Schools ask us for a small four-wheeled robot that carries things about the classroom and shows a remote teacher or pupil on a phone or tablet.
We want a design for a first series.

1. Volume is 100 a year. The maker is a small batch workshop: no hard tooling beyond one small, simple mould, and one person assembles with hand tools.
2. It carries 1 kg of loose items on a clear flat area of at least 130 × 180 mm, with an edge at least 12 mm high.
3. It holds the school's own devices, from a small phone upright to a 10.9 inch tablet on its side: 110 to 180 mm tall, up to 250 mm wide, 10 mm thick and 0.5 kg. Changing them needs no tools. The screen's height adjusts by at least 35 mm.
4. It is at most 360 mm long and 280 mm wide, device included. Without a device it stands on a shelf with 400 mm of headroom. With the tablet at its highest it passes under a table 550 mm high. Empty mass is at most 3.5 kg.
5. It drives indoors at 0.4 m/s or more, turns on the spot and crosses 10 mm cable covers.
6. It runs for one hour at a mean draw of 25 W. It charges unopened from our 19 V adapters (5.5 × 2.5 mm plug) and is programmed over USB-C.
7. It sends its own view ahead as video, and stops by itself before it touches a wall in front.
8. One push by anyone cuts the drives, even if one switching contact sticks. No gap between wheel and body takes a 5 mm rod.
9. With the robot held, it survives a pupil's hand: 100 N on the tray, wheel guards, camera or device holder, and 150 N on the stop control.
10. Water spilt in the tray must not reach the electronics.

## Design

## What a classroom does to it

The mass budget is 2.7 kg with a small phone. My sum of the pieces comes nearer 2.9 kg empty, so I size for 2.9 + 1 + 0.5 = 4.4 kg, or 43 N. Three cases govern:

- **Turning on the spot.** Fixed wheels scrub sideways.
- **A hand on a wheel guard.** 100 N plus a quarter of the weight puts about 110 N on one wheel.
- **A hand on the raised holder.** With the jaw fully open, 100 N at its top acts 277 mm above the tray's floor, a moment of 27.7 N m.

## Four choices that set the layout

| Choice | Taken | Alternative | Why it loses |
|---|---|---|---|
| Steering | four driven wheels, sides at different speeds | two driven wheels and a front castor | with 1 kg standing 80 mm ahead and 90 mm to one side, 8 N more there tips it |
| Body | printed tub lowered over a metal floor that carries drives, battery and board | closed tub, fitted from above | the wheel blocks lie 16.5 mm outside the edge of a 186 × 114 opening |
| Wheel support | hub in its own two bearings | wheel on the motor's 4 mm shaft | 110 N at 10 mm gives about 175 MPa in the shaft, and every knock enters the gearbox |
| Device clamp | spring-loaded jaw | screw jaw | 75 mm at 0.8 mm pitch is 94 turns |

The motors set the width. Two 69 mm gearmotors lie end to end with 4 mm between them, so their faces are 142 mm apart. Brackets and bearing blocks add 22.5 a side, which gives the tub's 187. Gap, wheel and cap bring it to 235.

The wheelbase of 186 leaves 161 between front and rear motors. The battery cradle (61.4) and the board (80) fit there.

## Torque for scrubbing, bearings for knocks

With friction of 0.8, each wheel must push 0.8 × 43 × 186 / (4 × 209) = 7.7 N. At 39 mm radius that is 0.30 N m. The 12 V, 75:1 gearmotor gives 0.35 N m steadily and 0.53 at the driver's 2 A limit. Its 700°/s on 11.1 V gives 0.48 m/s.

The wheel's middle stands 20.5 mm beyond the inner bearing, and the bearings are 8 apart. The outer one therefore takes 110 × 20.5 / 8 = 282 N, about a third of its static rating. The brass hub sees 110 × 12.5 / 97 mm³ = 14 MPa there. The motor hangs on a flat plate behind the block and gives torque only.

The wheel sits on a 12 mm hexagon with crush ribs that take up the play. Its holes are shut at the back.

## A nylon tub on a metal floor

A sintered tub strays by about 0.3%, or 0.94 mm over 312. The floor therefore has 0.8 of play a side in its rebate. Walls are 2 thick, the rim 4.5, and the deck 8 under the posts.

Four square tubes carry the tray. An M4 screw runs through each into a metal plate under the deck, so no insert in nylon carries the pull. At 0.7 N m it pulls 0.7 / (0.2 × 0.004) = 875 N, which is 9 MPa under its 12 mm washer.

The holder stands at the tray's rear, between two thick frames that rest on the rear posts. Ribs lead its moment to the posts and forward. With 100 N near the raised column's top, 198 up, I estimate 23 to 34 MPa in the tray, still to be tested. At the open jaw's top that becomes 34 × 277 / 198 = 48 at worst, just over the 45 of sintered PA12. So the frames and ribs under the tray must be deeper, with the pads over the front posts, and all four posts shorter by as much; the depth has to be worked out, then tested.

## Gripping anything from a phone to a tablet

A column slides 40 mm in a sleeve and is clamped by a thumb screw. The upper jaw rides on an aluminium slider in the column's front. A 0.12 N/mm spring, 174 long when free, presses with (174 − 125) × 0.12 = 6 N on a 111 mm phone and 15 N fully open.

Lips 3.5 high hold the device at a bump. They leave 11 mm for its thickness.

With the jaw fully open, 100 N forward at its top acts 93 mm above the slider's support: 9,300 / 58 mm³ = 160 MPa, against a yield of at least 240. An empty jaw let go from the top brings about 10.2 N × 78 mm = 0.8 J, so a polyurethane buffer lands on the stop pin.

100 N on one end of the upper jaw twists the slider's flange, so that is 3.5 thick: 3,700 / 48 mm³ = 77 MPa. At 2.5 it would be 3,700 / 26 mm³ = 142 MPa, about the metal's yield in shear. The upper jaw is 8.5 thick, 1 more than the lower, and keeps 5 of nylon above the flange.

## Stopping, power and leads

The three-cell pack holds 11.1 × 2.6 = 29 Wh. The stop button's two contacts are in series with a relay coil. A transistor behind the relay is held on only while that coil is fed, so one stuck contact does not keep the drives live. The button stands on a tower ahead of the load, and the tower's wall keeps things from getting under its head.

One board carries the drivers, charger, supplies and radio controller. Each kind of lead has its own plug. The camera's and the stop's leads run in a channel under the tray and down inside the front right post. An ultrasonic ranger looks ahead from the nose. Charge socket, USB-C port, switch and lamps sit in a rear recess.

Bought parts are the gearmotors, bearings, battery, camera, ranger, stop button, panel units, plugs and sockets, and fasteners.

## How each piece is made at 100 a year

| Pieces | Material | Process and what it asks |
|---|---|---|
| Tub, tray, camera bracket, mast, column, back plate, upper jaw, spring guide | PA12 | powder printing; ways out for powder, room for scatter |
| Hatch, wheels, battery cradle | PETG | filament printing; a flat face on the bed, no supports |
| Floor, nut plates, motor brackets, battery strap | aluminium 5052-H32 | laser; flat, no bends; motor brackets then spot-faced |
| Bearing blocks, jaw slider | aluminium 6061-T6 | milling; both bearing seats in one cut |
| Spacers, hub caps | aluminium 6061-T6 | turning |
| Hubs | brass C360 | turned from hexagon bar |
| Posts | aluminium 6063-T6 | sawn tube, anodised |
| Tyres | rubber NR | the one mould, 400 a year |
| Jaw spring | stainless spring steel 301 | coiled |
| Jaw buffer | TPU | cut from cord |
| Jaw pads; battery pad | rubber EPDM; foam | cut from sheet |
| Main board | FR4 | four-layer board |

## Building it and getting back in

Drives, cradle, battery and board go on the open floor. The tub comes down over them and takes four screws from below. Leads are plugged in through the deck, then the hatch closes it. Wheels, posts and the fitted tray follow, and the holder last.

For the fuse or battery, a short key frees the hatch under the tray, and it slides out sideways: it is 202 long, and the posts leave 212. That is slow, but charging and programming need nothing opened.

## Check against the brief

The model that follows still lacks the deeper frames and ribs that the device holder needs for hand loads, and the smaller bore that the wheel guards need. It can't be released without them.

| Need | Verdict |
|---|---|
| 1 Volume, tooling | met: one mould, for the tyre; assembly by one person with hand tools to be tried |
| 2 Tray | met: 154 × 204 clear between stop tower and jaws, edge 14; payload to be tested |
| 3 Devices | met: 108 to 183 tall, 11 thick, 40 of lift; open sides pass 250 wide, jaw and thumb screw need no tools; hold on 0.5 kg to be tested |
| 4 Size | met: 324 long; 235 wide, 250 with the tablet; 357 high without a device, 466 with the tablet raised |
| 4 Mass | met on estimate: 2.6 to 2.9 kg, to be weighed |
| 5 Speed | met at 11.1 V with 0.48 m/s; it falls to 0.4 near 9.3 V, where the low-battery lamp must call for charging |
| 5 Turning | met by calculation at friction 0.8; carpet to be tested |
| 5 Cable covers | 21 mm clear under the screw heads; a wheel needs 10.8 N × 26 mm = 0.28 N m; grip to be tested |
| 6 Run time | met by calculation with a new pack: 29 Wh / 25 W = 1.15 h; after a loss of 13% it misses the hour, so the pack must then be replaced, or be larger |
| 6 Charging, programming | met: both from outside; the 5.5 × 2.5 socket takes 18 to 24 V |
| 7 Video, wall stop | to be tested |
| 8 Stop | two switches in the drive supply; to be tested |
| 8 Wheel gaps | not shown: 2 to the tub and at most 4 to the guard, or 4.8 with the tub's play and scatter; 0.2 is left for the tyre's tolerance and wear, so the guard's bore must be smaller |
| 9 Hand loads | device holder missed at its worst: 48 MPa in the tray; the rest to be tested |
| 10 Spills | kerb, shut hatch slot and a wall beside the leads' way; seepage past the screws and along the leads to be tested |

Weak spots, all still open:

- Steady turning at 1.4 A a motor draws 62 W and empties the pack in under half an hour. The buyer has yet to say how much it turns; if that lifts the mean draw above 29 W, the pack must be larger.
- The tray overhangs the axles by 54 mm. If nobody holds the robot, about 28.4 × 93 / 54 = 49 N on the tray's end tips it, less at the rear if its mass lies rearward. If pupils may lean on it, which is to be asked, the tray must be shorter or the wheelbase longer.
- 100 N on one end of the upper jaw gives about 37 MPa beside the slider's flange, close to the nylon's 45. The notch there has to be worked out, and the jaw thickened if that goes over.
- The ranger sees only ahead, at one height. If table edges count as well as walls, a question for the buyer, it needs a second one.

design.py (build123d, millimetres) builds the pieces and their assembly, and ends with product, the parts list, where each made piece names the folder of its shop programs. Its other words: bodies: what moves as one, the first standing still; joins: how the copies of a body hold; joints: a tree, each at 0 in the pose drawn; after: joints that move first; holds_by: the pair that keeps a setting, or hand, or load; stops: copies that meet at the end of a range; rolls: how it runs on the floor; springs: their two ends; cables: drawn only; order: each copy with the way it comes from, and how far; show: about six seconds of the product at work; comes_out: pulls right out; along: threaded on before the wire is fixed; in_place: wound, tied or threaded where it sits; carries: the load of its use; yearly: how many are made in a year; spec: the ratings, loads, sizes and flows of such a product; drives: what moves each axis; tools: tool points with their payload. Part 1 of 3:

FILE: design.py
"""Four-wheeled, skid-steered classroom robot with a tray and a device holder. The nose points to -x."""
import math

from build123d import *


# ---- Shop sizes
SHEET = 2  # sheet metal
PLAY = 0.3  # a side, between printed pieces that slide or slip together
LEAD_IN = 0.5
M2_CLEAR, M3_CLEAR, M4_CLEAR = 2.4, 3.4, 4.5
M3_LOOSE = 3.6  # where cut sheet meets another piece
M3_INSERT, INSERT_L, SHORT_INSERT_L = 4, 6, 4  # heat-set inserts: hole and lengths
M3_SINK, SUNK = 6.8, 0.04  # countersink for ISO 10642, and how far the head lies under the face
CLINCH_HOLE, CLINCH_NUT_HOLE = 4.2, 5.4  # M3 self-clinching standoffs, M4 nuts
PEG_D, PEG_H, PEG_HOLE = 4, 3, 4.5  # locating pegs of mast and camera bracket

# ---- Running gear
TYRE_D, RIM_D, WHEEL_W, TYRE_R = 78, 63, 18, 1.2
WHEELBASE, TRACK = 186, 209
AXLE_Z = TYRE_D / 2
WHEEL_HOLES, WHEEL_HOLE_D, WHEEL_HOLE_CIRCLE = 5, 13, 37
TYRE_RIB_H, TYRE_RIB_W = 2, 9  # the tyre's rib in the rim's groove
TYRE_STRETCH = 1.5  # on the diameter
WHEEL_GUARD = 1.2  # shuts the holes at the back, so that no finger gets between wheel and tub
WHEEL_WEB = 5  # between the hub's end and the cap
CAP_D, CAP_H, CAP_BORE, CAP_BORE_H, CAP_EDGE = 20, 4, 9, 3, 1
CAP_SPIGOT_D, CAP_SPIGOT_H = 8, WHEEL_WEB  # it bottoms on the hub, so the screw's 1.2 N m passes through metal only
CRUSH_R, CRUSH_PITCH, CRUSH_START, CRUSH_GRIP = 0.8, 4.4, 1.5, 0.06  # two ribs on each flat of the wheel's hexagon take up its play
HUB_AF, HUB_D, HUB_COLLAR_D, HUB_COLLAR_L = 12, 10, 11.8, 1  # the model wheel's standard 12 mm hexagon; 10 k5 in the bearings
HUB_BORE, HUB_BORE_L, HUB_SET_Z, HUB_EDGE = 4, 11, 3, 0.3  # 4 H7 on the motor's D shaft
HUB_CORE, HUB_THREAD_L = 3.3, 9  # M4 for the wheel's screw
BEARING_D, BEARING_W, BEARING_FLANGE, BEARING_FLANGE_T, BEARING_RING = 19, 5, 21, 1, 12.9  # flanged ball bearing F6800; its C3 clearance allows for both fits
BLOCK_BORE = BEARING_D - 0.01  # 19 K7
SPACER_BORE, SPACER_D, SPACER_RIM, SPACER_RELIEF = 10.2, 12.6, 18.4, 0.5  # between the inner rings; its rim centres it in the block until the hub is in
CIRCLIP_T, CIRCLIP_GROOVE, CIRCLIP_SLOT, CIRCLIP_BACK, CIRCLIP_LUG, CIRCLIP_GAP = 1, 9.6, 1.1, 1.8, 3.3, 2.4  # DIN 471, 10 x 1
MOTOR_D, MOTOR_CAN_D, MOTOR_GEARS_L, MOTOR_CAN_L, MOTOR_L = 25, 24.4, 23, 31, 69  # 25D gearmotor
MOTOR_BOSS_D, MOTOR_BOSS_H, MOTOR_HOLES, MOTOR_THREAD_L = 7, 2.5, 17, 4  # 25D face: two M3, 17 apart; screws may go in only 2, short of the gears
SHAFT_D, SHAFT_L, SHAFT_FLAT, SHAFT_FLAT_L = 3.98, 12.5, 1.5, 9
MOTOR_Y, MOTOR_LEAD = 71, 62  # the motor's face from the middle; its lead behind the face
BRACKET_T, BRACKET_H, BRACKET_HOLES, BRACKET_CORNER, MOTOR_PILOT = 2.5, 18, 32, 3, 7.3
MOTOR_SCREW_HOLE, MOTOR_SPOT_D, MOTOR_SEAT = 3.2, 6.5, 2.25  # spot-faced to this thickness, so that an M3 x 4 goes 1.75 into the motor, and 2 at the most
BLOCK_W, BLOCK_L, BLOCK_TOP, BLOCK_CROWN, BLOCK_SHOULDER = 40, 20, 12.5, 12, 4.5  # the wheel's bearing block
BLOCK_GAP, BLOCK_GAP_L = 24, 9  # between its cheeks: room for circlip, set screw and the motor's screws
BLOCK_SCREW_Z, BLOCK_THREAD_L, BLOCK_DRILL_L, BLOCK_LIP = 15, 7.5, 9.5, 1.5  # M3; the lip hooks over the floor's edge
BLOCK_END = BRACKET_T + BLOCK_L  # this and what follows count from the motor's face
BLOCK_SEAT = BRACKET_T + BLOCK_GAP_L
SPACER_L = BLOCK_END - BLOCK_SEAT - 2 * (BEARING_W - BEARING_FLANGE_T)  # the gap between the outer rings, held to 0.02
WHEEL_SEAT = (TRACK - WHEEL_W) / 2 - MOTOR_Y
HUB_SEAT = MOTOR_BOSS_H + 1
HUB_L = WHEEL_SEAT + WHEEL_W - WHEEL_WEB - HUB_SEAT
HUB_NECK = BLOCK_END + BEARING_FLANGE_T - HUB_SEAT  # up to the collar, which stops on the outer bearing
HUB_GROOVE_Z = BLOCK_SEAT - BEARING_FLANGE_T - CIRCLIP_SLOT - HUB_SEAT

# ---- Tub
TUB_L, TUB_W, TUB_H, TUB_R, TUB_Z = 312, 187, 78, 16, 23
WALL, RIB, ROOT_R = 2, 2, 0.8
LEDGE_T, LEDGE_H, REBATE = 4.5, 5, 3  # the wall is thicker at its rim, where it stands on the floor
FLOOR_PLAY, FLOOR_HOLE = 0.8, 4  # round the floor and the bearing blocks, and for the tub's screws: the sintered tub strays by 0.3%
DECK_Z = TUB_Z + TUB_H
DECK_RIB_H, GUSSET_H, SKIRT_H = 9, 9, 5  # between the posts, beside them and round the opening
FENDER_R, FENDER_W, TAB_END, TAB_H = 51, 22, 56, 6
FENDER_BORE, TAB_START = 43, 42  # the tabs stand 3 clear of the tyre
FENDER_SKIN = 1.5  # hollow from inside the tub
FLOOR_SCREWS, FLOOR_LUG_D, FLOOR_LUG_H = (120, 170), 9, 10  # lugs on the side walls take the floor's screws
FLOOR_Z, FLOOR_INSET = TUB_Z + SHEET, LEDGE_T - REBATE + FLOOR_PLAY  # the floor's upper face; its edge within the tub's outline
VENT_L, VENT_W, VENT_PITCH, VENTS, VENT_Y = 50, 2, 5, 9, 16  # under the board, clear of the battery's input
AERIAL_WINDOW = (30, 12)  # in the floor, under the radio's aerial
HATCH_L, HATCH_W, HATCH_T, HATCH_R = 202, 155, 4, 3
HATCH_SCREWS, HATCH_SLOT = (178, 132), (11, 31)
HATCH_SLOT_DEEP = 10  # the slot is shut below, so that nothing spilt or dropped reaches the board
OPENING, OPENING_R, HATCH_BOSS_D = (186, 114), 12, 8.5  # under the hatch
HATCH_LIP, HATCH_SKIN, KERB_H = 2, 2.4, 1.3  # the kerb round the opening turns spills away
HATCH_PLAY, HATCH_HOLE = 0.5, 4  # a side at lip and kerb, and round the screws: room for the sintered tub's scatter
PANEL_W, PANEL_H, PANEL_R, PANEL_T = 112, 30, 5, 3  # recess in the rear wall for switch, lamps and sockets
PANEL_X, PANEL_Z, PANEL_PITCH, PANEL_VENT_L = 144, 70, 20, 28  # warm air leaves through its roof
RANGER_W, RANGER_H, RANGER_T, RANGER_Z = 37, 19, 6, 71.5
BARREL_D, BARREL_L, BARREL_PITCH, BARREL_MESH = 14, 5.5, 20, 10
RANGER_SCREWS, RANGER_THREAD_L, RANGER_HOLE = [(-15.5, -6.5), (15.5, 6.5)], 5.5, 14  # the hole passes the lead's plug

# ---- Posts and tray
POST, POST_H, POST_X, POST_Y = 20, 78, 116, 77.5
POST_WALL, SPIGOT_H = 1.5, 4  # the spigots only find the posts; the tie screws clamp their ends
SPIGOT = POST - 2 * POST_WALL - 2 * PLAY
POSTS = [(x, y) for x in (-POST_X, POST_X) for y in (-POST_Y, POST_Y)]
TIE_L, TIE_OFFSET, TIE_SEAT = 100, 3.5, 2  # one M4 tie screw a post, ahead of its middle, tightened to 0.7 N m; its seat above the tray's underside
TIE_WASHER_D, TIE_WASHER_T = 12, 1  # ISO 7093
TIES = [(x - TIE_OFFSET, y) for x, y in POSTS]
NUT_PLATE_L, NUT_PLATE_W, NUT_PLATE_SCREW, DECK_PAD = 32, 20, 10, 8  # under the deck's pad at each post; its screw ahead of the tie screw
TRAY_L, TRAY_W, TRAY_H, TRAY_R, TRAY_RIM, TRAY_FLOOR = 294, 222, 23, 19, 9, 9
TRAY_GRID, TRAY_SLOT, TRAY_SLOT_Y = (85, 62), (13, 50), 68
TRAY_SKIN, TRAY_WALL, TRAY_RIB, TRAY_BOSS_D, TRAY_BOSS_T, TRAY_HEAD_ROOM, POST_PAD = 3, 2.5, 2, 9, 6, 7.6, 24  # ribbed underside
SLOT_CORNER, SLOT_WALL, SLOT_OPEN, SLOT_OPEN_R = 1, 6, 16, 5  # a slot goes through only at its inner end, with round corners, in a thick frame
BRACE_W, BRACE_H, BRACE_T = 32, 6, 3  # that frame and the front posts' pads stand below the tray; three ribs lead the mast's moment to the posts and forward
TRAY_Z = DECK_Z + POST_H + BRACE_H
SHELF_Z = TRAY_Z + TRAY_FLOOR
WAY, WAY_OFFSET = (6, 12), 5.5  # windows that pass the camera's plug and the stop's terminals, behind the front right post's middle
WAY_LIP, WAY_LIP_H = 1, 4  # under the deck it keeps the leads off the nut plate's edges
WAY_WALL = 1.5  # in the tray it parts the leads' way from the tie screw's counterbore, so that no spill runs down the post
WAY_X, WAY_Y = WAY_OFFSET - POST_X, 6  # the camera lead comes up through the tray here
WAY_W, WAY_H, WAY_MOUTH, WAY_CLIP_Y, WAY_CLIP = 3.8, 6, 2.6, 18, 8  # its channel under the tray, with a clip
STOP_AT = (-99, 40)  # the stop button faces up on a tower that is part of the camera bracket, ahead of the load and over the front axle
TOWER_D, TOWER_BORE, TOWER_SEAT, TOWER_DRAIN = 37, 32, 13, (4, 2)  # the button's seat above the tray's floor
GUARD_H = 14  # the tower's wall rises from the seat past the head's rim, so that nothing gets under it
SHROUD_D, SHROUD_BORE, SHROUD_H = 34, 30, 23  # the tower stands on the tray's floor, and goes on through it round the terminals

# ---- Camera
STAND_X, STAND_W, STAND_H, STAND_T, STAND_R, STAND_FOOT = -136, 54, 62, 5, 6, 32
STAND_SCREWS, STAND_PEGS = [(14, -12), (14, 12)], [(14, -22), (14, 22)]
STAND_EDGE = 2
CAMERA_W, CAMERA_H, CAMERA_T, CAMERA_Z, CAMERA_R = 28, 26, 8, 47.5, 1
LENS_D, LENS_L, LENS_GLASS = 12.5, 6.5, 5
CAMERA_SCREWS, CAMERA_THREAD_L = (21, 19), 6
CAMERA_PLUG, CAMERA_SOCKET_DEEP = (9.8, 4.5, 6.85), 4  # JST PH, 4-way, in the camera's back
SADDLE_L, SADDLE_W, SADDLE_H, SADDLE_Z, SADDLE_BAR = 16.5, 4, 7, 30, 3  # the camera lead is tied to it behind the bracket
BAND_W, BAND_T, BAND_HEAD, SENSOR_LEAD = 2.5, 1, (4.5, 3.5, 4.5), 3  # 2.5 mm cable tie, round a lead of 3

# ---- Holder; heights count from the tray's floor
MAST_X, FOOT_L, FOOT_W, FOOT_T, FOOT_SCREWS = 108.5, 54, 70, 8, (39, 54)
FOOT_PEGS = [(-11, 0), (11, 0)]
MAST_L, MAST_W, MAST_H = 31, 39, 93
COLUMN_L, COLUMN_W, COLUMN_H = 23, 31, 155
GUIDE_X, GUIDE_W, GUIDE_H = 6, 4, 2.3  # ribs in the mast, from its middle
LIFT, LOCK_Z, WASHER_T = 40, 42, 0.8  # the mast's travel and its thumb screw
LOCK_SCREW_L, LOCK_NUT_AF, LOCK_NUT_H, LOCK_NUT_WALL = 10, 7, 3.2, 2  # ISO 4032 M4, in a trap behind the column's back
JAW_Z, JAW_W, JAW_T, JAW_R, JAW_REACH = 33, 74, 7.5, 1, 23.5  # the reach counts from the column's front
PLATE_T, PLATE_STEP, PLATE_H, PLATE_R = 6, 2.5, 124, 2.5
PHONE_W, PHONE_H, PHONE_T, PHONE_R = 62, 111, 7, 3.5
PHONE_LENS_D, PHONE_LENS_L, PHONE_LENS_GLASS, PHONE_LENS_Z = 17, 6, 11, 40
BED_T = 4  # the back plate behind the phone
LIP_X, LIP_W, LIP_H, LIP_TOP, LIP_BASE = 17, 50, 3.5, 1, 4.5  # a ramped lip on each jaw hooks over the device's edge: it takes 11 thick, 13 in the bed
PAD_L, PAD_W, PAD_T = 12, 58, 1
PAD_X = PLAY + PAD_L / 2 - LIP_X
JAW_OPEN, JAW_SHUT = 75, 3  # the upper jaw's travel up, and down without a phone: devices of 108 to 183 pass the lips
SLIDER_W, SLIDER_T, SLIDER_L, SLIDER_R = 14, 5, 136, 3.5  # it runs in a channel in the column's front
FLANGE_L, FLANGE_T, SLIDER_SCREWS = 21.5, 3.5, [-17, -9.5]  # it carries the upper jaw; its screws reach 2.5 into their inserts
UPPER_JAW_T = FLANGE_T + 5  # as much nylon stays above the flange
LUG_W, LUG_L, LUG_T = 6, 15, 4  # the slider's narrow foot reaches into the spring guide
SPRING_D, SPRING_WIRE, SPRING_COILS, SPRING_FREE, SPRING_L = 9.4, 0.8, 46, 174, 125  # 0.12 N/mm: 6 N on the phone, 15 N fully open
SPRING_X, SPRING_ROOM = 11.6, 10  # its square bore, open at the column's foot
SPRING_HEAD_H, SPRING_HEAD_LUG, SPRING_ROD_D = 11, 3, 6.5  # the guide's head, the lug's height in it, and its rod
SPRING_PIN_D, SPRING_PIN_L, SPRING_PIN_WALL = 3, 24, 0.6  # ISO 8752; it shuts buffer, guide and spring in
BUFFER_D, BUFFER_L, BUFFER_GIVE = 9, 8, 3  # polyurethane, 90 Shore A: under the guide's head, it lands on the pin when the empty jaw is let go
PLATE_SCREWS = [(s * 11.3, z) for z in (15, 80, 109) for s in (-1, 1)]  # above the lower jaw's underside
UPPER_JAW_Z = JAW_Z + JAW_T + 2 * PAD_T + PHONE_H
LUG_Z = FOOT_T + COLUMN_H - SLIDER_L  # the lug's underside; the slider's top is flush with the column's
SPRING_Z = LUG_Z - SPRING_HEAD_LUG + SPRING_HEAD_H
BUFFER_Z = SPRING_Z - SPRING_HEAD_H - BUFFER_L
SPRING_PIN_Z = BUFFER_Z - JAW_SHUT - SPRING_PIN_D / 2
JAW_DROP = JAW_SHUT + BUFFER_GIVE  # the lowest that the upper jaw comes
COLUMN_X = MAST_X - COLUMN_L / 2  # the column's front

# ---- Electrics
PACK_L, PACK_W, PACK_H, PACK_X = 56, 69, 19, -42  # three 18650 cells side by side
CRADLE_BASE, CRADLE_WALL, CRADLE_H, CRADLE_POST_D, CRADLE_POSTS = 2, 2.4, 12, 10, 82
FOAM_L, FOAM_W, FOAM_T, FOAM_SQUEEZE, STRAP_W = 18, 60, 5, 1.6, 20
STRAP_H = CRADLE_BASE + PACK_H + FOAM_T - FOAM_SQUEEZE
CLIP_Y, CLIP_L, CLIP_W, CLIP_H, CLIP_SLOT, CLIP_DEEP = 53, 8, 9, 36, 3.8, 7  # forks for the front motors' leads
BOARD_L, BOARD_W, BOARD_T, BOARD_R, BOARD_X = 80, 132, 1.6, 3, 34
BOARD_HOLES, BOARD_HOLE_D, STANDOFF_L = (70, 122), 3.2, 8
BOARD_Z = TUB_Z + STANDOFF_L
SOCKET_X = 33  # both rows of sockets, from the board's middle
MOTOR_SOCKETS = [(x, y) for x in (-SOCKET_X, SOCKET_X) for y in (-46, 46)]
BATTERY_SOCKET, SENSOR_SOCKET, VIDEO_SOCKET, STOP_SOCKET = ((-SOCKET_X, y) for y in (-26, -9, 9, 26))  # pack, ranger, camera, stop button
POWER_SOCKET, PANEL_SOCKET, CHARGE_SOCKET = ((SOCKET_X, y) for y in (-26, 0, 24))  # switch, lamps and USB, charger
CONNECTORS = {  # series, ways and places; no two kinds of lead have the same plug
    "Motor": ("XH", 6, MOTOR_SOCKETS), "Sensor": ("XH", 4, [SENSOR_SOCKET]), "Video": ("XH", 5, [VIDEO_SOCKET]), "Stop": ("XH", 2, [STOP_SOCKET]),
    "Charge": ("XH", 3, [CHARGE_SOCKET]), "Panel": ("XH", 7, [PANEL_SOCKET]), "Power": ("VH", 2, [POWER_SOCKET]), "Battery": ("VH", 3, [BATTERY_SOCKET])}
XH_PITCH, XH_END, XH_W, XH_OFFSET, XH_H, XH_BASE, XH_WALL, XH_TOP = 2.5, 2.45, 5.75, 0.5, 7, 2, 0.8, 9.8  # JST XH
VH_PITCH, VH_END, VH_W, VH_BASE, VH_PIN, VH_H, VH_TOP = 3.96, 1.95, 8.5, 3.2, 1.14, 10.9, 16.5  # JST VH
XH_PIN, XH_HOLE, VH_HOLE, PIN_TAIL, PLUG_GRIP = 0.6, 0.95, 1.7, 3.4, 0.04
STOP_D, STOP_HOLE, STOP_COLLAR, STOP_COLLAR_H, STOP_THREAD_L = 16, 16.3, 20, 5, 9.5  # 16 mm stop button
STOP_HEAD, STOP_HEAD_H, STOP_RISE, STOP_TRAVEL, STOP_STEM = 30, 14, 27, 4, 13
STOP_NUT_H, STOP_DEEP, STOP_BLOCK, STOP_TAGS, STOP_TAG = 4, 28, 17.6, (8.8, 13.2), (2.8, 0.5, 6)
STOP_GRIP, STOP_KEY, STOP_KEYWAY = 3.5, (1.5, 9.6, 3), (1.9, 9.9)  # the thickest panel that it takes; its key against the release's twist: width, reach, length
TERMINAL = (4.4, 2.6, 7)  # insulated 2.8 flag receptacle
ROCKER_RIM, ROCKER_CUT, ROCKER_DEEP, ROCKER_TILT = (21, 15, 2), (19.4, 13), 12.5, 10  # 21 x 15 rocker switch
ROCKER_TAGS, ROCKER_TAG = (0, 7), (0.8, 4.8, 7.5)
JACK_D, JACK_HOLE, JACK_FLATS, JACK_L, JACK_FLANGE, JACK_FLANGE_H = 12, 12.3, 11, 14, 13.8, 2  # 5.5 x 2.5 barrel socket
JACK_MOUTH, JACK_PIN, JACK_DEEP, JACK_NUT, JACK_NUT_H, JACK_TAGS, JACK_TAG = 6.3, 2.45, 10, 14, 4.3, (0, -4), (2.2, 0.4, 4.5)
USB_L, USB_MOUTH, USB_TONGUE = 18, (8.4, 2.6, 6.2), (6.7, 0.7, 4.5)  # USB-C panel socket, in the same hole as the barrel socket
LAMP_D, LAMP_HOLE, LAMP_L, LAMP_HEAD, LAMP_HEAD_H, LAMP_LENS, LAMP_NUT, LAMP_NUT_H = 8, 8.3, 18, 10, 1.5, 5, 10, 2  # 8 mm panel lamp

UP = (Align.CENTER, Align.CENTER, Align.MIN)
DOWN = (Align.CENTER, Align.CENTER, Align.MAX)
SUB = Mode.SUBTRACT
ABOVE, BELOW, FRONT, REAR = (0, 0, 1), (0, 0, -1), (-1, 0, 0), (1, 0, 0)
WHEELS = {"front left": (-1, -1), "front right": (-1, 1), "rear left": (1, -1), "rear right": (1, 1)}


def corners(size, x=0, y=0):
    """The four corners of a rectangle about x, y."""
    return [(x + i * size[0] / 2, y + j * size[1] / 2) for i in (-1, 1) for j in (-1, 1)]


def facing(point, way):
    """A frame at the point whose z looks that way; on an upright face its y is up."""
    return Plane(point, (-way[1], way[0], 0) if way[0] or way[1] else (1, 0, 0), way).location


def on_wall(way, height, x=0):
    """A frame on the outside of the tub's wall, so high above the rim."""
    return facing((x + way[0] * TUB_L / 2, way[1] * TUB_W / 2, height), way)


def opening(inset=0):
    """The deck's opening."""
    with BuildSketch() as sketch:
        RectangleRounded(OPENING[0] - 2 * inset, OPENING[1] - 2 * inset, OPENING_R - inset)
    return sketch.sketch


def block_outline(gap=0):
    """The bearing block about the wheel's axis; it stands on the floor."""
    side, crown, low = BLOCK_W / 2 + gap, BLOCK_CROWN / 2 + gap, FLOOR_Z - AXLE_Z
    with BuildSketch() as sketch:
        Polygon((0, low), (side, low), (side, BLOCK_SHOULDER + gap), (crown, BLOCK_TOP + gap), (0, BLOCK_TOP + gap), align=None)
        mirror(about=Plane.YZ)
    return sketch.sketch


def arch(outer, bore, base):
    """A half ring, cut off at that height above its centre."""
    with BuildSketch() as sketch:
        Circle(outer)
        Circle(bore, mode=SUB)
        with Locations((0, base)):
            Rectangle(3 * outer, 2 * outer, align=(Align.CENTER, Align.MAX), mode=SUB)
    return sketch.sketch


def spigot():
    """A square pilot for a post's end."""
    with BuildPart() as pilot:
        Box(SPIGOT, SPIGOT, SPIGOT_H, align=UP)
        chamfer(pilot.edges().group_by(Axis.Z)[-1], 2 * LEAD_IN)
    return pilot.part


def peg():
    with BuildPart() as pin:
        Cylinder(PEG_D / 2, PEG_H, align=DOWN)
        chamfer(pin.edges().sort_by(Axis.Z)[0], LEAD_IN)
    return pin.part


# ---------------------------------------------------------------- Body
FENDERS = [on_wall((0, j, 0), AXLE_Z - TUB_Z, i * WHEELBASE / 2) for i, j in WHEELS.values()]
NOSE = on_wall(FRONT, RANGER_Z - TUB_Z)


def tub_outline(inset=0):
    with BuildSketch() as sketch:
        RectangleRounded(TUB_L - 2 * inset, TUB_W - 2 * inset, TUB_R - inset)
    return sketch.sketch


def fender():
    """About the wheel's axis; z = 0 is the wall's outside, and its root reaches into the tub's corner."""
    with BuildPart() as guard:
        with BuildSketch(Plane.XY.offset(-2 * WALL)):
            add(arch(FENDER_R, FENDER_BORE, 0))
            with GridLocations(TAB_START + TAB_END, 0, 2, 1):
                Rectangle(TAB_END - TAB_START, TAB_H, align=(Align.CENTER, Align.MIN))
        extrude(amount=FENDER_W + 2 * WALL)
    return guard.part


def nut_plate_outline(gap=0):
    """About the tie screw."""
    with BuildSketch() as sketch:
        RectangleRounded(NUT_PLATE_L + 2 * gap, NUT_PLATE_W + 2 * gap, BRACKET_CORNER + gap)
    return sketch.sketch


def make_tub():
    under, pad = TUB_H - WALL, TUB_H - DECK_PAD
    panel = Plane(facing((PANEL_X, 0, PANEL_Z - TUB_Z), REAR))
    with BuildPart() as tub:
        extrude(tub_outline(), amount=TUB_H)
        with Locations(*FENDERS):
            add(fender())
        with BuildSketch(Plane.XY.offset(LEDGE_H)):
            add(tub_outline(WALL))
        extrude(amount=under - LEDGE_H, mode=SUB)
        extrude(tub_outline(LEDGE_T), amount=LEDGE_H, mode=SUB)
        extrude(tub_outline(LEDGE_T - REBATE), amount=SHEET, mode=SUB)
        chamfer(tub.faces().sort_by(Axis.Z)[0].inner_wires()[0].edges(), LEAD_IN)
        fillet(tub.faces().filter_by(Plane.XY).sort_by(Axis.Z)[-2].edges(), ROOT_R)
        for wall in FENDERS:
            with BuildSketch(Plane(wall).offset(-2 * WALL)):
                add(arch(FENDER_R - FENDER_SKIN, FENDER_BORE + FENDER_SKIN, TAB_H))
            extrude(amount=2 * WALL + FENDER_W - FENDER_SKIN, mode=SUB)
            with BuildSketch(Plane(wall)):  # open at the rim, so that the tub comes down over the bearing block
                add(block_outline(FLOOR_PLAY))
                Rectangle(BLOCK_W + 2 * FLOOR_PLAY, AXLE_Z, align=(Align.CENTER, Align.MAX))
            extrude(amount=-LEDGE_T, mode=SUB)
        for x, y in corners(FLOOR_SCREWS):  # a lug with an insert, and a rib from it up the wall
            with Locations(Location((x, y, SHEET), (0, 0, math.copysign(90, y)))):
                reach = (TUB_W - FLOOR_SCREWS[1] - WALL) / 2
                Cylinder(FLOOR_LUG_D / 2, FLOOR_LUG_H, align=UP)
                Box(reach, FLOOR_LUG_D, FLOOR_LUG_H, align=(Align.MIN, Align.CENTER, Align.MIN))
                with Locations((M3_INSERT / 2 + 1, 0)):
                    Box(reach - M3_INSERT / 2 - 1, RIB, under - SHEET, align=(Align.MIN, Align.CENTER, Align.MIN))
                Cylinder(M3_INSERT / 2, INSERT_L, align=UP, mode=SUB)
                Cylinder(M3_CLEAR / 2, FLOOR_LUG_H, align=UP, mode=SUB)
        with Locations((0, 0, under)):  # ribs between the posts, bosses for the hatch
            with GridLocations(2 * POST_X, 0, 2, 1):
                Box(RIB, 2 * POST_Y, DECK_RIB_H, align=DOWN)
            with GridLocations(*HATCH_SCREWS, 2, 2):
                Cylinder(HATCH_BOSS_D / 2, SKIRT_H, align=DOWN)
        with BuildSketch(Plane.XY.offset(under - SKIRT_H)):  # skirt and kerb round the opening
            add(opening(-RIB))
        extrude(amount=SKIRT_H + WALL + KERB_H)
        extrude(opening(), amount=TUB_H + KERB_H, mode=SUB)
        with Locations((0, 0, TUB_H)), GridLocations(*HATCH_SCREWS, 2, 2):
            CounterBoreHole(M3_CLEAR / 2, M3_INSERT / 2, INSERT_L, WALL + SKIRT_H)
        with Locations(*[(x, y, TUB_H) for x, y in POSTS]):
            add(spigot())
        with BuildSketch(Plane.XY.offset(pad)), Locations(*TIES):  # a pad under each post
            add(nut_plate_outline(PLAY))
        extrude(amount=DECK_PAD - WALL)
        with Locations(*[(x, y, under) for x, y in TIES]), GridLocations(NUT_PLATE_L + RIB, 0, 2, 1):  # a gusset at each end of it joins it to the wall
            Box(RIB, TUB_W - 2 * POST_Y - WALL, GUSSET_H, align=DOWN)
        with BuildSketch(Plane.XY.offset(pad)), Locations(*TIES):
            add(nut_plate_outline(PLAY))
        extrude(amount=-GUSSET_H, mode=SUB)
        with Locations(*[(x - NUT_PLATE_SCREW, y, pad) for x, y in TIES]):
            Cylinder(M3_INSERT / 2, SHORT_INSERT_L, align=UP, mode=SUB)
            Cylinder(M3_CLEAR / 2, INSERT_L + LEAD_IN, align=UP, mode=SUB)
        with Locations(*[(x, y, TUB_H + SPIGOT_H) for x, y in TIES]):
            CounterSinkHole(M4_CLEAR / 2, M4_CLEAR / 2 + LEAD_IN, SPIGOT_H + DECK_PAD, 90)
        with Locations((WAY_X, POST_Y, pad)):
            with Locations(((WAY_LIP + PLAY) / 2, 0)):
                Box(WAY[0] + WAY_LIP - PLAY, WAY[1] + 2 * WAY_LIP, WAY_LIP_H, align=DOWN)
            Box(*WAY, 2 * (DECK_PAD + SPIGOT_H), mode=SUB)
        with BuildSketch(panel.offset(-PANEL_T)):  # the rear recess
            RectangleRounded(PANEL_W + 2 * WALL, PANEL_H + 2 * WALL, PANEL_R + WALL)
        extrude(amount=TUB_L / 2 - PANEL_X + PANEL_T)
        with BuildSketch(panel):
            RectangleRounded(PANEL_W, PANEL_H, PANEL_R)
        extrude(amount=TUB_L / 2 - PANEL_X, mode=SUB)
        with Locations(((PANEL_X + TUB_L / 2 - WALL) / 2, 0, PANEL_Z - TUB_Z + PANEL_H / 2)), GridLocations(2 * VENT_W, PANEL_VENT_L + 2 * WALL, 2, 3):
            Box(VENT_W, PANEL_VENT_L, WALL, align=UP, mode=SUB)
        with BuildSketch(panel):  # rocker, lamp, USB socket, lamp, charge socket
            with Locations((-2 * PANEL_PITCH, 0)):
                Rectangle(*ROCKER_CUT)
            with GridLocations(2 * PANEL_PITCH, 0, 2, 1):
                Circle(LAMP_HOLE / 2)
            with Locations((0, 0), (2 * PANEL_PITCH, 0)):
                Circle(JACK_HOLE / 2)
                with GridLocations(0, 2 * JACK_FLATS + PLAY, 1, 2):
                    Rectangle(JACK_HOLE, JACK_FLATS, mode=SUB)
        extrude(amount=-PANEL_T, mode=SUB)
        with BuildSketch(Plane(NOSE)):
            Circle(RANGER_HOLE / 2)
            with Locations(*RANGER_SCREWS):
                Circle(M2_CLEAR / 2)
        extrude(amount=-WALL, mode=SUB)
    return tub.part


def make_nut_plate():
    """It spreads the tie screw's pull over the deck under the post."""
    with BuildPart() as plate:
        with BuildSketch():
            add(nut_plate_outline())
            Circle(CLINCH_NUT_HOLE / 2, mode=SUB)
            with Locations((-NUT_PLATE_SCREW, 0)):
                Circle(M3_CLEAR / 2, mode=SUB)
            with Locations((TIE_OFFSET + WAY_OFFSET + (WAY_LIP + PLAY) / 2, 0)):
                RectangleRounded(WAY[0] + WAY_LIP + PLAY, WAY[1] + 2 * (WAY_LIP + PLAY), LEAD_IN, mode=SUB)
        extrude(amount=SHEET)
    return plate.part


BLOCK_SCREWS = [(i * WHEELBASE / 2 + s * BRACKET_HOLES / 2, j * (MOTOR_Y + BLOCK_SCREW_Z)) for i, j in WHEELS.values() for s in (-1, 1)]
CRADLE_SCREWS = [(PACK_X, s * CRADLE_POSTS / 2) for s in (-1, 1)]
STANDOFFS = corners(BOARD_HOLES, BOARD_X)


def make_floor():
    with BuildPart() as floor:
        with BuildSketch():
            add(tub_outline(FLOOR_INSET))
            with Locations(*BLOCK_SCREWS, *CRADLE_SCREWS):
                Circle(M3_LOOSE / 2, mode=SUB)
            with Locations(*corners(FLOOR_SCREWS)):
                Circle(FLOOR_HOLE / 2, mode=SUB)
            with Locations(*STANDOFFS):
                Circle(CLINCH_HOLE / 2, mode=SUB)
            with Locations((BOARD_X, VENT_Y)), GridLocations(0, VENT_PITCH, 1, VENTS):
                SlotOverall(VENT_L, VENT_W, mode=SUB)
            with Locations((BOARD_X, BOARD_W / 2)):
                SlotOverall(*AERIAL_WINDOW, mode=SUB)
        extrude(amount=SHEET)
    return floor.part


def make_hatch():
    with BuildPart() as hatch:
        with BuildSketch():
            RectangleRounded(HATCH_L, HATCH_W, HATCH_R)
        extrude(amount=HATCH_T)
        extrude(opening(HATCH_PLAY), amount=-HATCH_LIP)  # the lip finds the opening
        chamfer(hatch.faces().sort_by(Axis.Z)[0].edges(), LEAD_IN)
        with BuildSketch(Plane.XY.offset(HATCH_T - HATCH_SKIN)):  # hollow inside the lip, and a groove outside it for the kerb
            add(opening(-RIB - HATCH_PLAY))
            add(opening(HATCH_PLAY), mode=SUB)
            add(opening(HATCH_PLAY + HATCH_LIP))
        extrude(amount=-HATCH_T - HATCH_LIP, mode=SUB)
        for wall, mode in ((HATCH_LIP, Mode.ADD), (0, SUB)):  # the slot, a pocket with a keel
            half, deep = HATCH_SLOT[0] / 2 + wall, HATCH_T - HATCH_SLOT_DEEP - wall / 2
            with BuildSketch(Plane.XZ):
                Polygon((-half, HATCH_T), (-half, deep), (0, deep - half), (half, deep), (half, HATCH_T), align=None)
            extrude(amount=HATCH_SLOT[1] / 2 + wall, both=True, mode=mode)
        with Locations(*[(x, y, HATCH_T) for x, y in corners(HATCH_SCREWS)]):
            CounterSinkHole(HATCH_HOLE / 2, M3_SINK / 2, counter_sink_angle=90)
    return hatch.part


def make_post():
    with BuildPart() as post:
        with BuildSketch():
            Rectangle(POST, POST)
            Rectangle(POST - 2 * POST_WALL, POST - 2 * POST_WALL, mode=SUB)
        extrude(amount=POST_H)
    return post.part


SLOT_X = POST_X - TIE_OFFSET
TRAY_SCREWS = corners(FOOT_SCREWS, MAST_X) + [(STAND_X + x, y) for x, y in STAND_SCREWS]
TRAY_PEGS = [(MAST_X + x, y) for x, y in FOOT_PEGS] + [(STAND_X + x, y) for x, y in STAND_PEGS]


def mast_brace():
    """Under the tray's rear: a thick frame round each slot, which stands on the post, a rib between the two, and one from each that tapers forward."""
    front, inner = POST_X - BRACE_W / 2, TRAY_SLOT_Y - TRAY_SLOT[1] / 2 - SLOT_WALL
    outer, ribs = POST_Y + POST_PAD / 2, TRAY_FLOOR - TRAY_SKIN
    with BuildPart() as brace:
        with BuildSketch(Plane.XY.offset(-BRACE_H)) as plan:
            with Locations((front, 0)):
                Rectangle(BRACE_T, 2 * outer, align=(Align.MIN, Align.CENTER))
                with GridLocations(0, inner + outer, 1, 2):
                    Rectangle(BRACE_W, outer - inner, align=(Align.MIN, Align.CENTER))
            fillet(plan.vertices().group_by(Axis.X)[1], SLOT_OPEN_R)
        extrude(amount=BRACE_H + ribs)
        with BuildSketch(*[Plane.XZ.offset(s * TRAY_GRID[1]) for s in (-1, 1)]):
            Polygon((0, 0), (TRAY_GRID[0], -BRACE_H), (front, -BRACE_H), (front, ribs), (0, ribs), align=None)
        extrude(amount=BRACE_T / 2, both=True)
        with Locations((TRAY_GRID[0], 0, -BRACE_H)), GridLocations(0, 2 * TRAY_GRID[1], 1, 2):  # the rib goes round the grid's holes
            Cylinder(TRAY_BOSS_D / 2, BRACE_H, align=UP)
    return brace.part


def make_tray():
    inner = (TRAY_L - 2 * TRAY_RIM, TRAY_W - 2 * TRAY_RIM)
    slots = [(SLOT_X, s * TRAY_SLOT_Y) for s in (-1, 1)]
    ribs = TRAY_FLOOR - TRAY_SKIN
    with BuildPart() as tray:
        with BuildSketch():
            RectangleRounded(TRAY_L, TRAY_W, TRAY_R)
        extrude(amount=TRAY_H)
        with Locations((0, 0, TRAY_FLOOR)):
            Box(*inner, TRAY_H, align=UP, mode=SUB)
        with BuildSketch():  # the rim is hollow from below
            with GridLocations(0, TRAY_W - TRAY_RIM, 1, 2):
                SlotOverall(TRAY_L - 2 * TRAY_R, TRAY_RIM - 2 * TRAY_WALL)
            with GridLocations(TRAY_L - TRAY_RIM, 0, 2, 1):
                SlotOverall(TRAY_W - 2 * TRAY_R, TRAY_RIM - 2 * TRAY_WALL, rotation=90)
        extrude(amount=TRAY_H - TRAY_WALL, mode=SUB)
        with BuildSketch():  # pockets between the ribs
            RectangleRounded(*inner, TRAY_RIB)
            with GridLocations(0, TRAY_GRID[1], 1, 3):
                Rectangle(TRAY_L, TRAY_RIB, mode=SUB)
            with Locations(*[(x, 0) for x in (-POST_X, -TRAY_GRID[0], 0, TRAY_GRID[0], POST_X)]):
                Rectangle(TRAY_RIB, TRAY_W, mode=SUB)
            with GridLocations(0, 2 * POST_Y, 1, 2):
                Rectangle(TRAY_L, TRAY_RIB, mode=SUB)
            with GridLocations(*TRAY_GRID, 3, 3):
                Circle(TRAY_BOSS_D / 2, mode=SUB)
            with Locations(*POSTS, *TIES):
                Rectangle(POST_PAD, POST_PAD, mode=SUB)
            with Locations((POST_X, 0)), GridLocations(0, 2 * TRAY_SLOT_Y, 1, 2):
                Rectangle(BRACE_W, TRAY_SLOT[1] + 2 * SLOT_WALL, mode=SUB)
            with Locations(STOP_AT):
                Circle(SHROUD_D / 2 + PLAY + TRAY_RIB, mode=SUB)
            with Locations((WAY_X, WAY_CLIP_Y)):
                Rectangle(WAY_CLIP + TRAY_RIB, WAY_CLIP / 2, mode=SUB)
        extrude(amount=ribs, mode=SUB)
        add(mast_brace())
        with Locations(*POSTS[:2]):
            Box(POST_PAD, POST_PAD, BRACE_H, align=DOWN)
        with Locations(*[(x, y, TRAY_FLOOR) for x, y in TRAY_SCREWS]):
            Cylinder(TRAY_BOSS_D / 2, TRAY_BOSS_T, align=DOWN)
        with Locations(*[(x, y, TRAY_FLOOR - TRAY_BOSS_T) for x, y in TRAY_SCREWS]):  # room for the screws' heads
            Cylinder(TRAY_HEAD_ROOM / 2, TRAY_FLOOR, align=DOWN, mode=SUB)
        with Locations(*[Location((x, y, -BRACE_H), (180, 0, 0)) for x, y in POSTS]):
            add(spigot())
        with BuildSketch(Plane.XY.offset(TRAY_FLOOR)):
            with GridLocations(*TRAY_GRID, 3, 3):
                Circle(M3_CLEAR / 2)
            with Locations(*TRAY_SCREWS):
                Circle(M3_CLEAR / 2)
            with Locations(*TRAY_PEGS):
                Circle(PEG_HOLE / 2)
            with Locations((WAY_X, WAY_Y)):
                Rectangle(*WAY)
            with Locations((SLOT_X, 0)), GridLocations(0, 2 * TRAY_SLOT_Y - TRAY_SLOT[1] + SLOT_OPEN + 2 * SLOT_CORNER, 1, 2):
                RectangleRounded(TRAY_SLOT[0] - 2 * SLOT_CORNER, SLOT_OPEN, SLOT_OPEN_R)
        extrude(amount=-TRAY_FLOOR - BRACE_H, mode=SUB)
        with BuildSketch(Plane.XY.offset(TRAY_FLOOR)), Locations(*slots):
            RectangleRounded(*TRAY_SLOT, SLOT_CORNER)
        extrude(amount=-ribs, mode=SUB)
        with Locations((*STOP_AT, TRAY_FLOOR)):  # the stop button's shroud goes through here
            CounterSinkHole(SHROUD_D / 2 + PLAY, SHROUD_D / 2 + 2 * PLAY, TRAY_FLOOR, 90)
        with Locations((WAY_X, POST_Y, WAY_H)):  # the leads come up the post beside the spigot, and leave it by a channel
            Box(*WAY, WAY_H + BRACE_H + SPIGOT_H, align=DOWN, mode=SUB)
            with Locations((0, 0, -WAY_H - BRACE_H)):
                Box(WAY[0], POST / 2, SPIGOT_H, align=(Align.CENTER, Align.MAX, Align.MAX), mode=SUB)
            Box(WAY_W, POST_Y - WAY_CLIP_Y - WAY_CLIP / 4, WAY_H + BRACE_H + SPIGOT_H, align=(Align.CENTER, Align.MAX, Align.MAX), mode=SUB)
        with Locations(TIES[1]):  # a wall keeps that post's counterbore shut towards the leads
            Cylinder(TIE_WASHER_D / 2 + PLAY + WAY_WALL, WAY_H, align=UP)
        with Locations(*[(x, y, TRAY_FLOOR) for x, y in TIES]):
            CounterBoreHole(M4_CLEAR / 2, TIE_WASHER_D / 2 + PLAY, TRAY_FLOOR - TIE_SEAT)
        with BuildSketch(Plane.XZ.offset(-WAY_CLIP_Y)), Locations((WAY_X, WAY_H)):  # the camera lead is pressed into its clip
            Rectangle(WAY_W, WAY_W, align=(Align.CENTER, Align.MAX))
            Rectangle(WAY_MOUTH, WAY_H, align=(Align.CENTER, Align.MAX))
        extrude(amount=WAY_CLIP / 2, both=True, mode=SUB)
    return tray.part


# ---------------------------------------------------------------- Wheel drive: z runs out along the shaft, y is up
def make_motor_bracket():
    """It carries the motor only. The shaft centres it in the hub before its screws are tightened."""
    with BuildPart() as bracket:
        with BuildSketch():
            RectangleRounded(BLOCK_W + 1, BRACKET_H, BRACKET_CORNER)
            Circle(MOTOR_PILOT / 2, mode=SUB)
            with GridLocations(BRACKET_HOLES, 0, 2, 1):
                Circle(M3_LOOSE / 2, mode=SUB)
        extrude(amount=BRACKET_T)
        with Locations((0, 0, BRACKET_T)), GridLocations(MOTOR_HOLES, 0, 2, 1):
            CounterBoreHole(MOTOR_SCREW_HOLE / 2, MOTOR_SPOT_D / 2, BRACKET_T - MOTOR_SEAT)
    return bracket.part


BLOCK_LIP_Z = TUB_W / 2 - FLOOR_INSET - MOTOR_Y


def make_bearing_block():
    low = FLOOR_Z - AXLE_Z
    with BuildPart() as block:
        with BuildSketch(Plane.XY.offset(BRACKET_T)):
            add(block_outline())
        extrude(amount=BLOCK_L)
        with Locations((0, low, BLOCK_END)):
            Box(BLOCK_W, BLOCK_LIP, BLOCK_END - BLOCK_LIP_Z, align=(Align.CENTER, Align.MAX, Align.MAX))
        with Locations((0, 0, BRACKET_T)):
            Box(BLOCK_GAP, BLOCK_W, BLOCK_GAP_L, align=UP, mode=SUB)
        Hole(BLOCK_BORE / 2)
        chamfer(block.edges().filter_by(GeomType.CIRCLE), HUB_EDGE)
        for s in (-1, 1):  # M3 for the motor bracket and for the floor
            with Locations(Pos(s * BRACKET_HOLES / 2, 0, BRACKET_T), Location((s * BRACKET_HOLES / 2, low, BLOCK_SCREW_Z), (-90, 0, 0))):
                Cylinder(1.5, BLOCK_THREAD_L, align=UP, mode=SUB)
                Cylinder(1.25, BLOCK_DRILL_L, align=UP, mode=SUB)
    return block.part


def make_bearing_outer_ring():
    """With balls and shields; the flange's outer face lies on z = 0."""
    with BuildPart() as outer:
        Cylinder(BEARING_D / 2, BEARING_W, align=DOWN)
        Cylinder(BEARING_FLANGE / 2, BEARING_FLANGE_T, align=DOWN)
        Hole(BEARING_RING / 2 + 0.05)
        with Locations((0, 0, 0), (0, 0, -BEARING_W)):
            Cylinder(BEARING_D / 2 - 1, 2 * HUB_EDGE, mode=SUB)
    return outer.part


def make_bearing_inner_ring():
    return ring(BEARING_RING, HUB_D, -BEARING_W, 0)


def make_bearing_spacer():
    """It backs the outer bearing's inner ring while the hub is pressed in, so that no force passes through the balls."""
    with BuildPart() as spacer:
        Cylinder(SPACER_D / 2, SPACER_L, align=UP)
        with Locations((0, 0, SPACER_RELIEF)):
            Cylinder(SPACER_RIM / 2, SPACER_L - 2 * SPACER_RELIEF, align=UP)
        Hole(SPACER_BORE / 2)
        chamfer(spacer.edges().filter_by(GeomType.CIRCLE).group_by(SortBy.RADIUS)[0], HUB_EDGE)
    return spacer.part


def make_circlip():
    inner = CIRCLIP_GROOVE / 2
    with BuildPart() as clip:
        with BuildSketch():
            with Locations((0, 0.2 * CIRCLIP_BACK)):  # it thins towards its lugs
                Circle(inner + 0.8 * CIRCLIP_BACK)
            Rectangle(CIRCLIP_GAP + 2 * CIRCLIP_LUG, inner + CIRCLIP_LUG, align=(Align.CENTER, Align.MAX))
            Circle(inner + CIRCLIP_LUG, mode=Mode.INTERSECT)
            Circle(inner, mode=SUB)
            Rectangle(CIRCLIP_GAP, 2 * inner, align=(Align.CENTER, Align.MAX), mode=SUB)
            with Locations((0, -inner - CIRCLIP_LUG / 3)), GridLocations(CIRCLIP_GAP + CIRCLIP_LUG, 0, 2, 1):
                Circle(0.75, mode=SUB)  # for the pliers
        extrude(amount=CIRCLIP_T)
    return clip.part


def make_gearmotor():
    with BuildPart() as motor:
        Cylinder(MOTOR_D / 2, MOTOR_GEARS_L, align=DOWN)
        chamfer(motor.edges().filter_by(GeomType.CIRCLE), LEAD_IN)
        Cylinder(MOTOR_CAN_D / 2 - LEAD_IN, MOTOR_GEARS_L + 1, align=DOWN)
        with Locations((0, 0, -MOTOR_GEARS_L - 1)):
            Cylinder(MOTOR_CAN_D / 2, MOTOR_CAN_L - 1, align=DOWN)
        Cylinder(MOTOR_BOSS_D / 2, MOTOR_BOSS_H, align=UP)  # output bearing
        Cylinder(HUB_BORE / 2 + 0.02, SHAFT_L, mode=SUB)
        with GridLocations(MOTOR_HOLES, 0, 2, 1):
            Cylinder(1.5, MOTOR_THREAD_L, align=DOWN, mode=SUB)
    return motor.part


def make_gearmotor_encoder():
    with BuildPart() as cap:
        Cylinder(MOTOR_CAN_D / 2, MOTOR_L - MOTOR_GEARS_L - MOTOR_CAN_L, align=DOWN)
        fillet(cap.edges().sort_by(Axis.Z)[0], 2)
    return cap.part


def make_gearmotor_shaft():
    with BuildPart() as shaft:
        with Locations((0, 0, SHAFT_L)):
            Cylinder(SHAFT_D / 2, 1.5 * SHAFT_L, align=DOWN)
        chamfer(shaft.edges().sort_by(Axis.Z)[-1], PLAY)
        with Locations((0, SHAFT_FLAT + 1, SHAFT_L)):
            Box(SHAFT_D, 2, SHAFT_FLAT_L, align=DOWN, mode=SUB)
    return shaft.part


HUB_ACROSS = HUB_AF / math.cos(math.radians(30))  # over the corners

def make_hub():
    with BuildPart() as hub:
        with BuildSketch():
            RegularPolygon(HUB_AF / 2, 6, major_radius=False)
        extrude(amount=HUB_L)
        with BuildSketch(Plane.XZ):
            neck, collar, flat, corner = HUB_D / 2, HUB_COLLAR_D / 2, HUB_AF / 2, HUB_ACROSS / 2
            Polygon((0, 0), (neck - HUB_EDGE, 0), (neck, HUB_EDGE), (neck, HUB_NECK), (collar, HUB_NECK), (collar, HUB_NECK + HUB_COLLAR_L), (corner + 1, HUB_NECK + HUB_COLLAR_L),
                    (corner + 1, HUB_L - (corner + 1 - flat + HUB_EDGE)), (flat - HUB_EDGE, HUB_L), (0, HUB_L), align=None)
            with Locations((CIRCLIP_GROOVE / 2, HUB_GROOVE_Z)):
                Rectangle(1, CIRCLIP_SLOT, align=(Align.MIN, Align.MIN), mode=SUB)
        revolve(axis=Axis.Z, mode=Mode.INTERSECT)
        Hole(HUB_CORE / 2)
        Cylinder(HUB_BORE / 2, HUB_BORE_L, align=UP, mode=SUB)
        with Locations((0, 0, HUB_L)):
            Cylinder(2, HUB_THREAD_L, align=DOWN, mode=SUB)
        mouths = hub.edges().filter_by(GeomType.CIRCLE).filter_by(lambda e: abs(e.radius - HUB_BORE / 2) < 0.01).sort_by(Axis.Z)
        chamfer([mouths[0], mouths[-1]], HUB_EDGE)
        with Locations(Location((0, 0, HUB_SET_Z), (-90, 0, 0))):
            Cylinder(1.5, HUB_AF, align=UP, mode=SUB)  # M3 set screw
    return hub.part


def rim_line(radius):
    """The rim's outline, with its groove, from the inner face to the outer."""
    a, b = (WHEEL_W - TYRE_RIB_W) / 2, (WHEEL_W + TYRE_RIB_W) / 2
    return [(radius, 0), (radius, a), (radius - TYRE_RIB_H, a + TYRE_RIB_H), (radius - TYRE_RIB_H, b - TYRE_RIB_H), (radius, b), (radius, WHEEL_W)]


def make_wheel():
    with BuildPart() as wheel:
        with BuildSketch(Plane.XZ):
            Polygon((0, 0), *rim_line(RIM_D / 2), (0, WHEEL_W), align=None)
        revolve(axis=Axis.Z)
        with BuildSketch():
            RegularPolygon(HUB_AF / 2 + PLAY / 2, 6, major_radius=False)
        extrude(amount=WHEEL_W - WHEEL_WEB, mode=SUB)
        Hole(CAP_SPIGOT_D / 2 + PLAY / 2)
        with Locations((0, 0, WHEEL_W)), PolarLocations(WHEEL_HOLE_CIRCLE / 2, WHEEL_HOLES, start_angle=-90):
            Hole(WHEEL_HOLE_D / 2, WHEEL_W - WHEEL_GUARD)
        faces = wheel.faces().filter_by(Plane.XY).sort_by(Axis.Z)
        chamfer(faces[0].edges() + faces[-1].edges(), LEAD_IN)
        with BuildSketch(Plane.XY.offset(CRUSH_START)):
            with PolarLocations((HUB_AF - CRUSH_GRIP) / 2 + CRUSH_R, 6, start_angle=30), GridLocations(0, CRUSH_PITCH, 1, 2):
                Circle(CRUSH_R)
        extrude(amount=WHEEL_W - WHEEL_WEB - CRUSH_START)
    return wheel.part


def make_tyre():
    with BuildPart() as tyre:
        with BuildSketch(Plane.XZ) as section:
            Polygon((TYRE_D / 2, 0), (TYRE_D / 2, WHEEL_W), *reversed(rim_line((RIM_D - TYRE_STRETCH) / 2)), align=None)
            fillet(section.vertices().group_by(Axis.X)[-1], TYRE_R)
        revolve(axis=Axis.Z)
    return tyre.part


def make_hub_cap():
    with BuildPart() as cap:
        Cylinder(CAP_D / 2, CAP_H, align=UP)
        chamfer(cap.edges().sort_by(Axis.Z)[-1], CAP_EDGE)
        Cylinder(CAP_SPIGOT_D / 2, CAP_SPIGOT_H, align=DOWN)
        chamfer(cap.edges().sort_by(Axis.Z)[0], LEAD_IN)
        with Locations((0, 0, CAP_H)):
            CounterBoreHole(M4_CLEAR / 2, CAP_BORE / 2, CAP_BORE_H)
    return cap.part


# ---------------------------------------------------------------- Sensors
def stop_tower():
    """The stop button's keyed seat, with a drained guard above it and a shroud below; z = 0 is the tray's floor."""
    with BuildPart() as tower:
        Cylinder(SHROUD_D / 2, SHROUD_H, align=DOWN)
        chamfer(tower.edges().sort_by(Axis.Z)[0], LEAD_IN)
        Cylinder(TOWER_D / 2, TOWER_SEAT + GUARD_H, align=UP)
        with Locations((0, 0, TOWER_SEAT - STOP_GRIP)):
            Cylinder(SHROUD_BORE / 2, TOWER_SEAT + SHROUD_H, align=DOWN, mode=SUB)
        with Locations((0, 0, TOWER_SEAT)):
            Cylinder(TOWER_BORE / 2, GUARD_H, align=UP, mode=SUB)
            Box(TOWER_D, *TOWER_DRAIN, align=(Align.MIN, Align.CENTER, Align.MIN), mode=SUB)
            CounterSinkHole(STOP_HOLE / 2, STOP_HOLE / 2 + PLAY, STOP_GRIP, 90)
            Box(*STOP_KEYWAY, STOP_GRIP, align=(Align.CENTER, Align.MIN, Align.MAX), mode=SUB)
        with Locations((WAY_X - STOP_AT[0], 0, WAY_H - TRAY_FLOOR)):  # in line with the tray's channel
            Box(WAY_W, SHROUD_D, SHROUD_H, align=DOWN, mode=SUB)
    return tower.part


def make_camera_bracket():
    tower = (STOP_AT[0] - STAND_X, STOP_AT[1])
    with BuildPart() as stand:
        with BuildSketch(Plane.YZ) as upright:
            Rectangle(STAND_W, STAND_H, align=(Align.CENTER, Align.MIN))
            fillet(upright.vertices().group_by(Axis.Y)[-1], STAND_R)
            with Locations((0, CAMERA_Z)):
                Rectangle(*WAY, rotation=90, mode=SUB)
                with GridLocations(*CAMERA_SCREWS, 2, 2):
                    Circle(M2_CLEAR / 2, mode=SUB)
        extrude(amount=STAND_T)
        fillet(stand.faces().sort_by(Axis.X)[0].outer_wire().edges().filter_by(lambda e: e.center().Z > 0.01), STAND_EDGE)
        with BuildSketch():
            Rectangle(STAND_FOOT, STAND_W, align=(Align.MIN, Align.CENTER))
            with Locations(*STAND_SCREWS):
                Circle(M3_CLEAR / 2, mode=SUB)
            with Locations((WAY_X - STAND_X, WAY_Y)):
                Rectangle(*WAY, mode=SUB)
            with Locations(tower):  # the foot runs on to the stop button's tower
                Rectangle(TOWER_D / 2, TOWER_D / 2, align=(Align.MAX, Align.MAX))
                Circle(TOWER_BORE / 2, mode=SUB)
        extrude(amount=STAND_T)
        fillet(stand.edges().filter_by(Axis.Y).sort_by_distance((STAND_T, 0, STAND_T))[0], 2)
        with Locations(*STAND_SCREWS):
            Cylinder(M3_INSERT / 2, SHORT_INSERT_L, align=UP, mode=SUB)
        with Locations(*STAND_PEGS):
            add(peg())
        with Locations(tower):
            add(stop_tower())
        with Locations((SADDLE_L, 0)):  # a rib whose top is the saddle, with a window for the cable tie
            Box(SADDLE_L - STAND_T, SADDLE_W, SADDLE_Z + SADDLE_H / 2, align=(Align.MAX, Align.CENTER, Align.MIN))
            with Locations((-SADDLE_BAR, 0, SADDLE_Z)):
                Box(BAND_T + 2 * PLAY, SADDLE_W, BAND_W + 2 * PLAY, align=(Align.MAX, Align.CENTER, Align.CENTER), mode=SUB)
    return stand.part


def make_cable_tie():
    """Drawn tight round the saddle's bar and the lead."""
    loop = SADDLE_BAR + SENSOR_LEAD
    with BuildPart() as band:
        with BuildSketch():
            RectangleRounded(loop + 2 * BAND_T, SADDLE_W + 2 * BAND_T, BAND_T)
            Rectangle(loop, SADDLE_W, mode=SUB)
        extrude(amount=BAND_W / 2, both=True)
        with Locations((0, SADDLE_W / 2 + BAND_T / 2)):
            Box(*BAND_HEAD, align=(Align.CENTER, Align.MIN, Align.CENTER))
    return band.part


def make_camera():
    with BuildPart() as camera:
        Box(CAMERA_W, CAMERA_H, CAMERA_T, align=UP)
        fillet(camera.edges().filter_by(Axis.Z), CAMERA_R)
        Box(*CAMERA_PLUG[:2], CAMERA_SOCKET_DEEP, align=UP, mode=SUB)
        with GridLocations(*CAMERA_SCREWS, 2, 2):
            Cylinder(1, CAMERA_THREAD_L, align=UP, mode=SUB)
    return camera.part


def make_camera_plug():
    with BuildPart() as plug:
        Box(CAMERA_PLUG[0], CAMERA_PLUG[1] + PLUG_GRIP, CAMERA_PLUG[2], align=DOWN)
    return plug.part


def eye(diameter, length, glass):
    """A barrel with a sunk window."""
    with BuildPart() as barrel:
        Cylinder(diameter / 2, length, align=UP)
        chamfer(barrel.edges().sort_by(Axis.Z)[-1], PLAY)
        with Locations((0, 0, length)):
            Cylinder(glass / 2, 1.5, align=DOWN, mode=SUB)
    return barrel.part


def window(diameter):
    with BuildPart() as disc:
        Cylinder(diameter / 2, 1.2, align=UP)
    return disc.part


def make_camera_lens():
    return eye(LENS_D, LENS_L, LENS_GLASS)


def make_camera_glass():
    return window(LENS_GLASS)


def make_ranger():
    with BuildPart() as ranger:
        Box(RANGER_W, RANGER_H, RANGER_T, align=UP)
        with Locations(*RANGER_SCREWS):
            Cylinder(1, RANGER_THREAD_L, align=UP, mode=SUB)
    return ranger.part


def make_ranger_barrel():
    return eye(BARREL_D, BARREL_L, BARREL_MESH)


def make_ranger_mesh():
    return window(BARREL_MESH)


# ---------------------------------------------------------------- Holder
def make_mast():
    with BuildPart() as mast:
        Box(FOOT_L, FOOT_W, FOOT_T, align=UP)
        Box(MAST_L, MAST_W, MAST_H, align=UP)
        with BuildSketch(Plane.XY.offset(FOOT_T)):  # the column's room; it is clamped to the rear wall
            with Locations((-PLAY, 0)):
                Rectangle(COLUMN_L + 2 * PLAY, COLUMN_W + 2 * PLAY)
            with Locations((GUIDE_X, 0)), GridLocations(0, COLUMN_W + 2 * PLAY, 1, 2):
                Rectangle(GUIDE_W, 2 * GUIDE_H, mode=SUB)
        extrude(amount=MAST_H, mode=SUB)
        chamfer(mast.edges().group_by(Axis.Z)[-1].filter_by(lambda e: abs(e.center().X) < COLUMN_L / 2 + 1 and abs(e.center().Y) < COLUMN_W / 2 + 1), LEAD_IN)
        with Locations((2 * PLAY - COLUMN_L / 2, 0, JAW_Z - 2 * PLAY)):  # the back plate slides here
            Box(MAST_L, MAST_W, MAST_H, align=(Align.MAX, Align.CENTER, Align.MIN), mode=SUB)
        with BuildSketch(Plane.YZ.offset(COLUMN_L / 2)):  # the thumb screw's slot ends the travel
            with Locations((0, LOCK_Z + (LIFT - 1) / 2 - (M4_CLEAR - 4) / 4)):
                SlotCenterToCenter(LIFT + 1 - (M4_CLEAR - 4) / 2, M4_CLEAR, rotation=90)
        extrude(amount=MAST_L, mode=SUB)
        with Locations(*corners(FOOT_SCREWS)):
            Cylinder(M3_INSERT / 2, INSERT_L, align=UP, mode=SUB)
            Cylinder(M3_CLEAR / 2, FOOT_T, align=UP, mode=SUB)
        with Locations(*FOOT_PEGS):
            add(peg())
    return mast.part
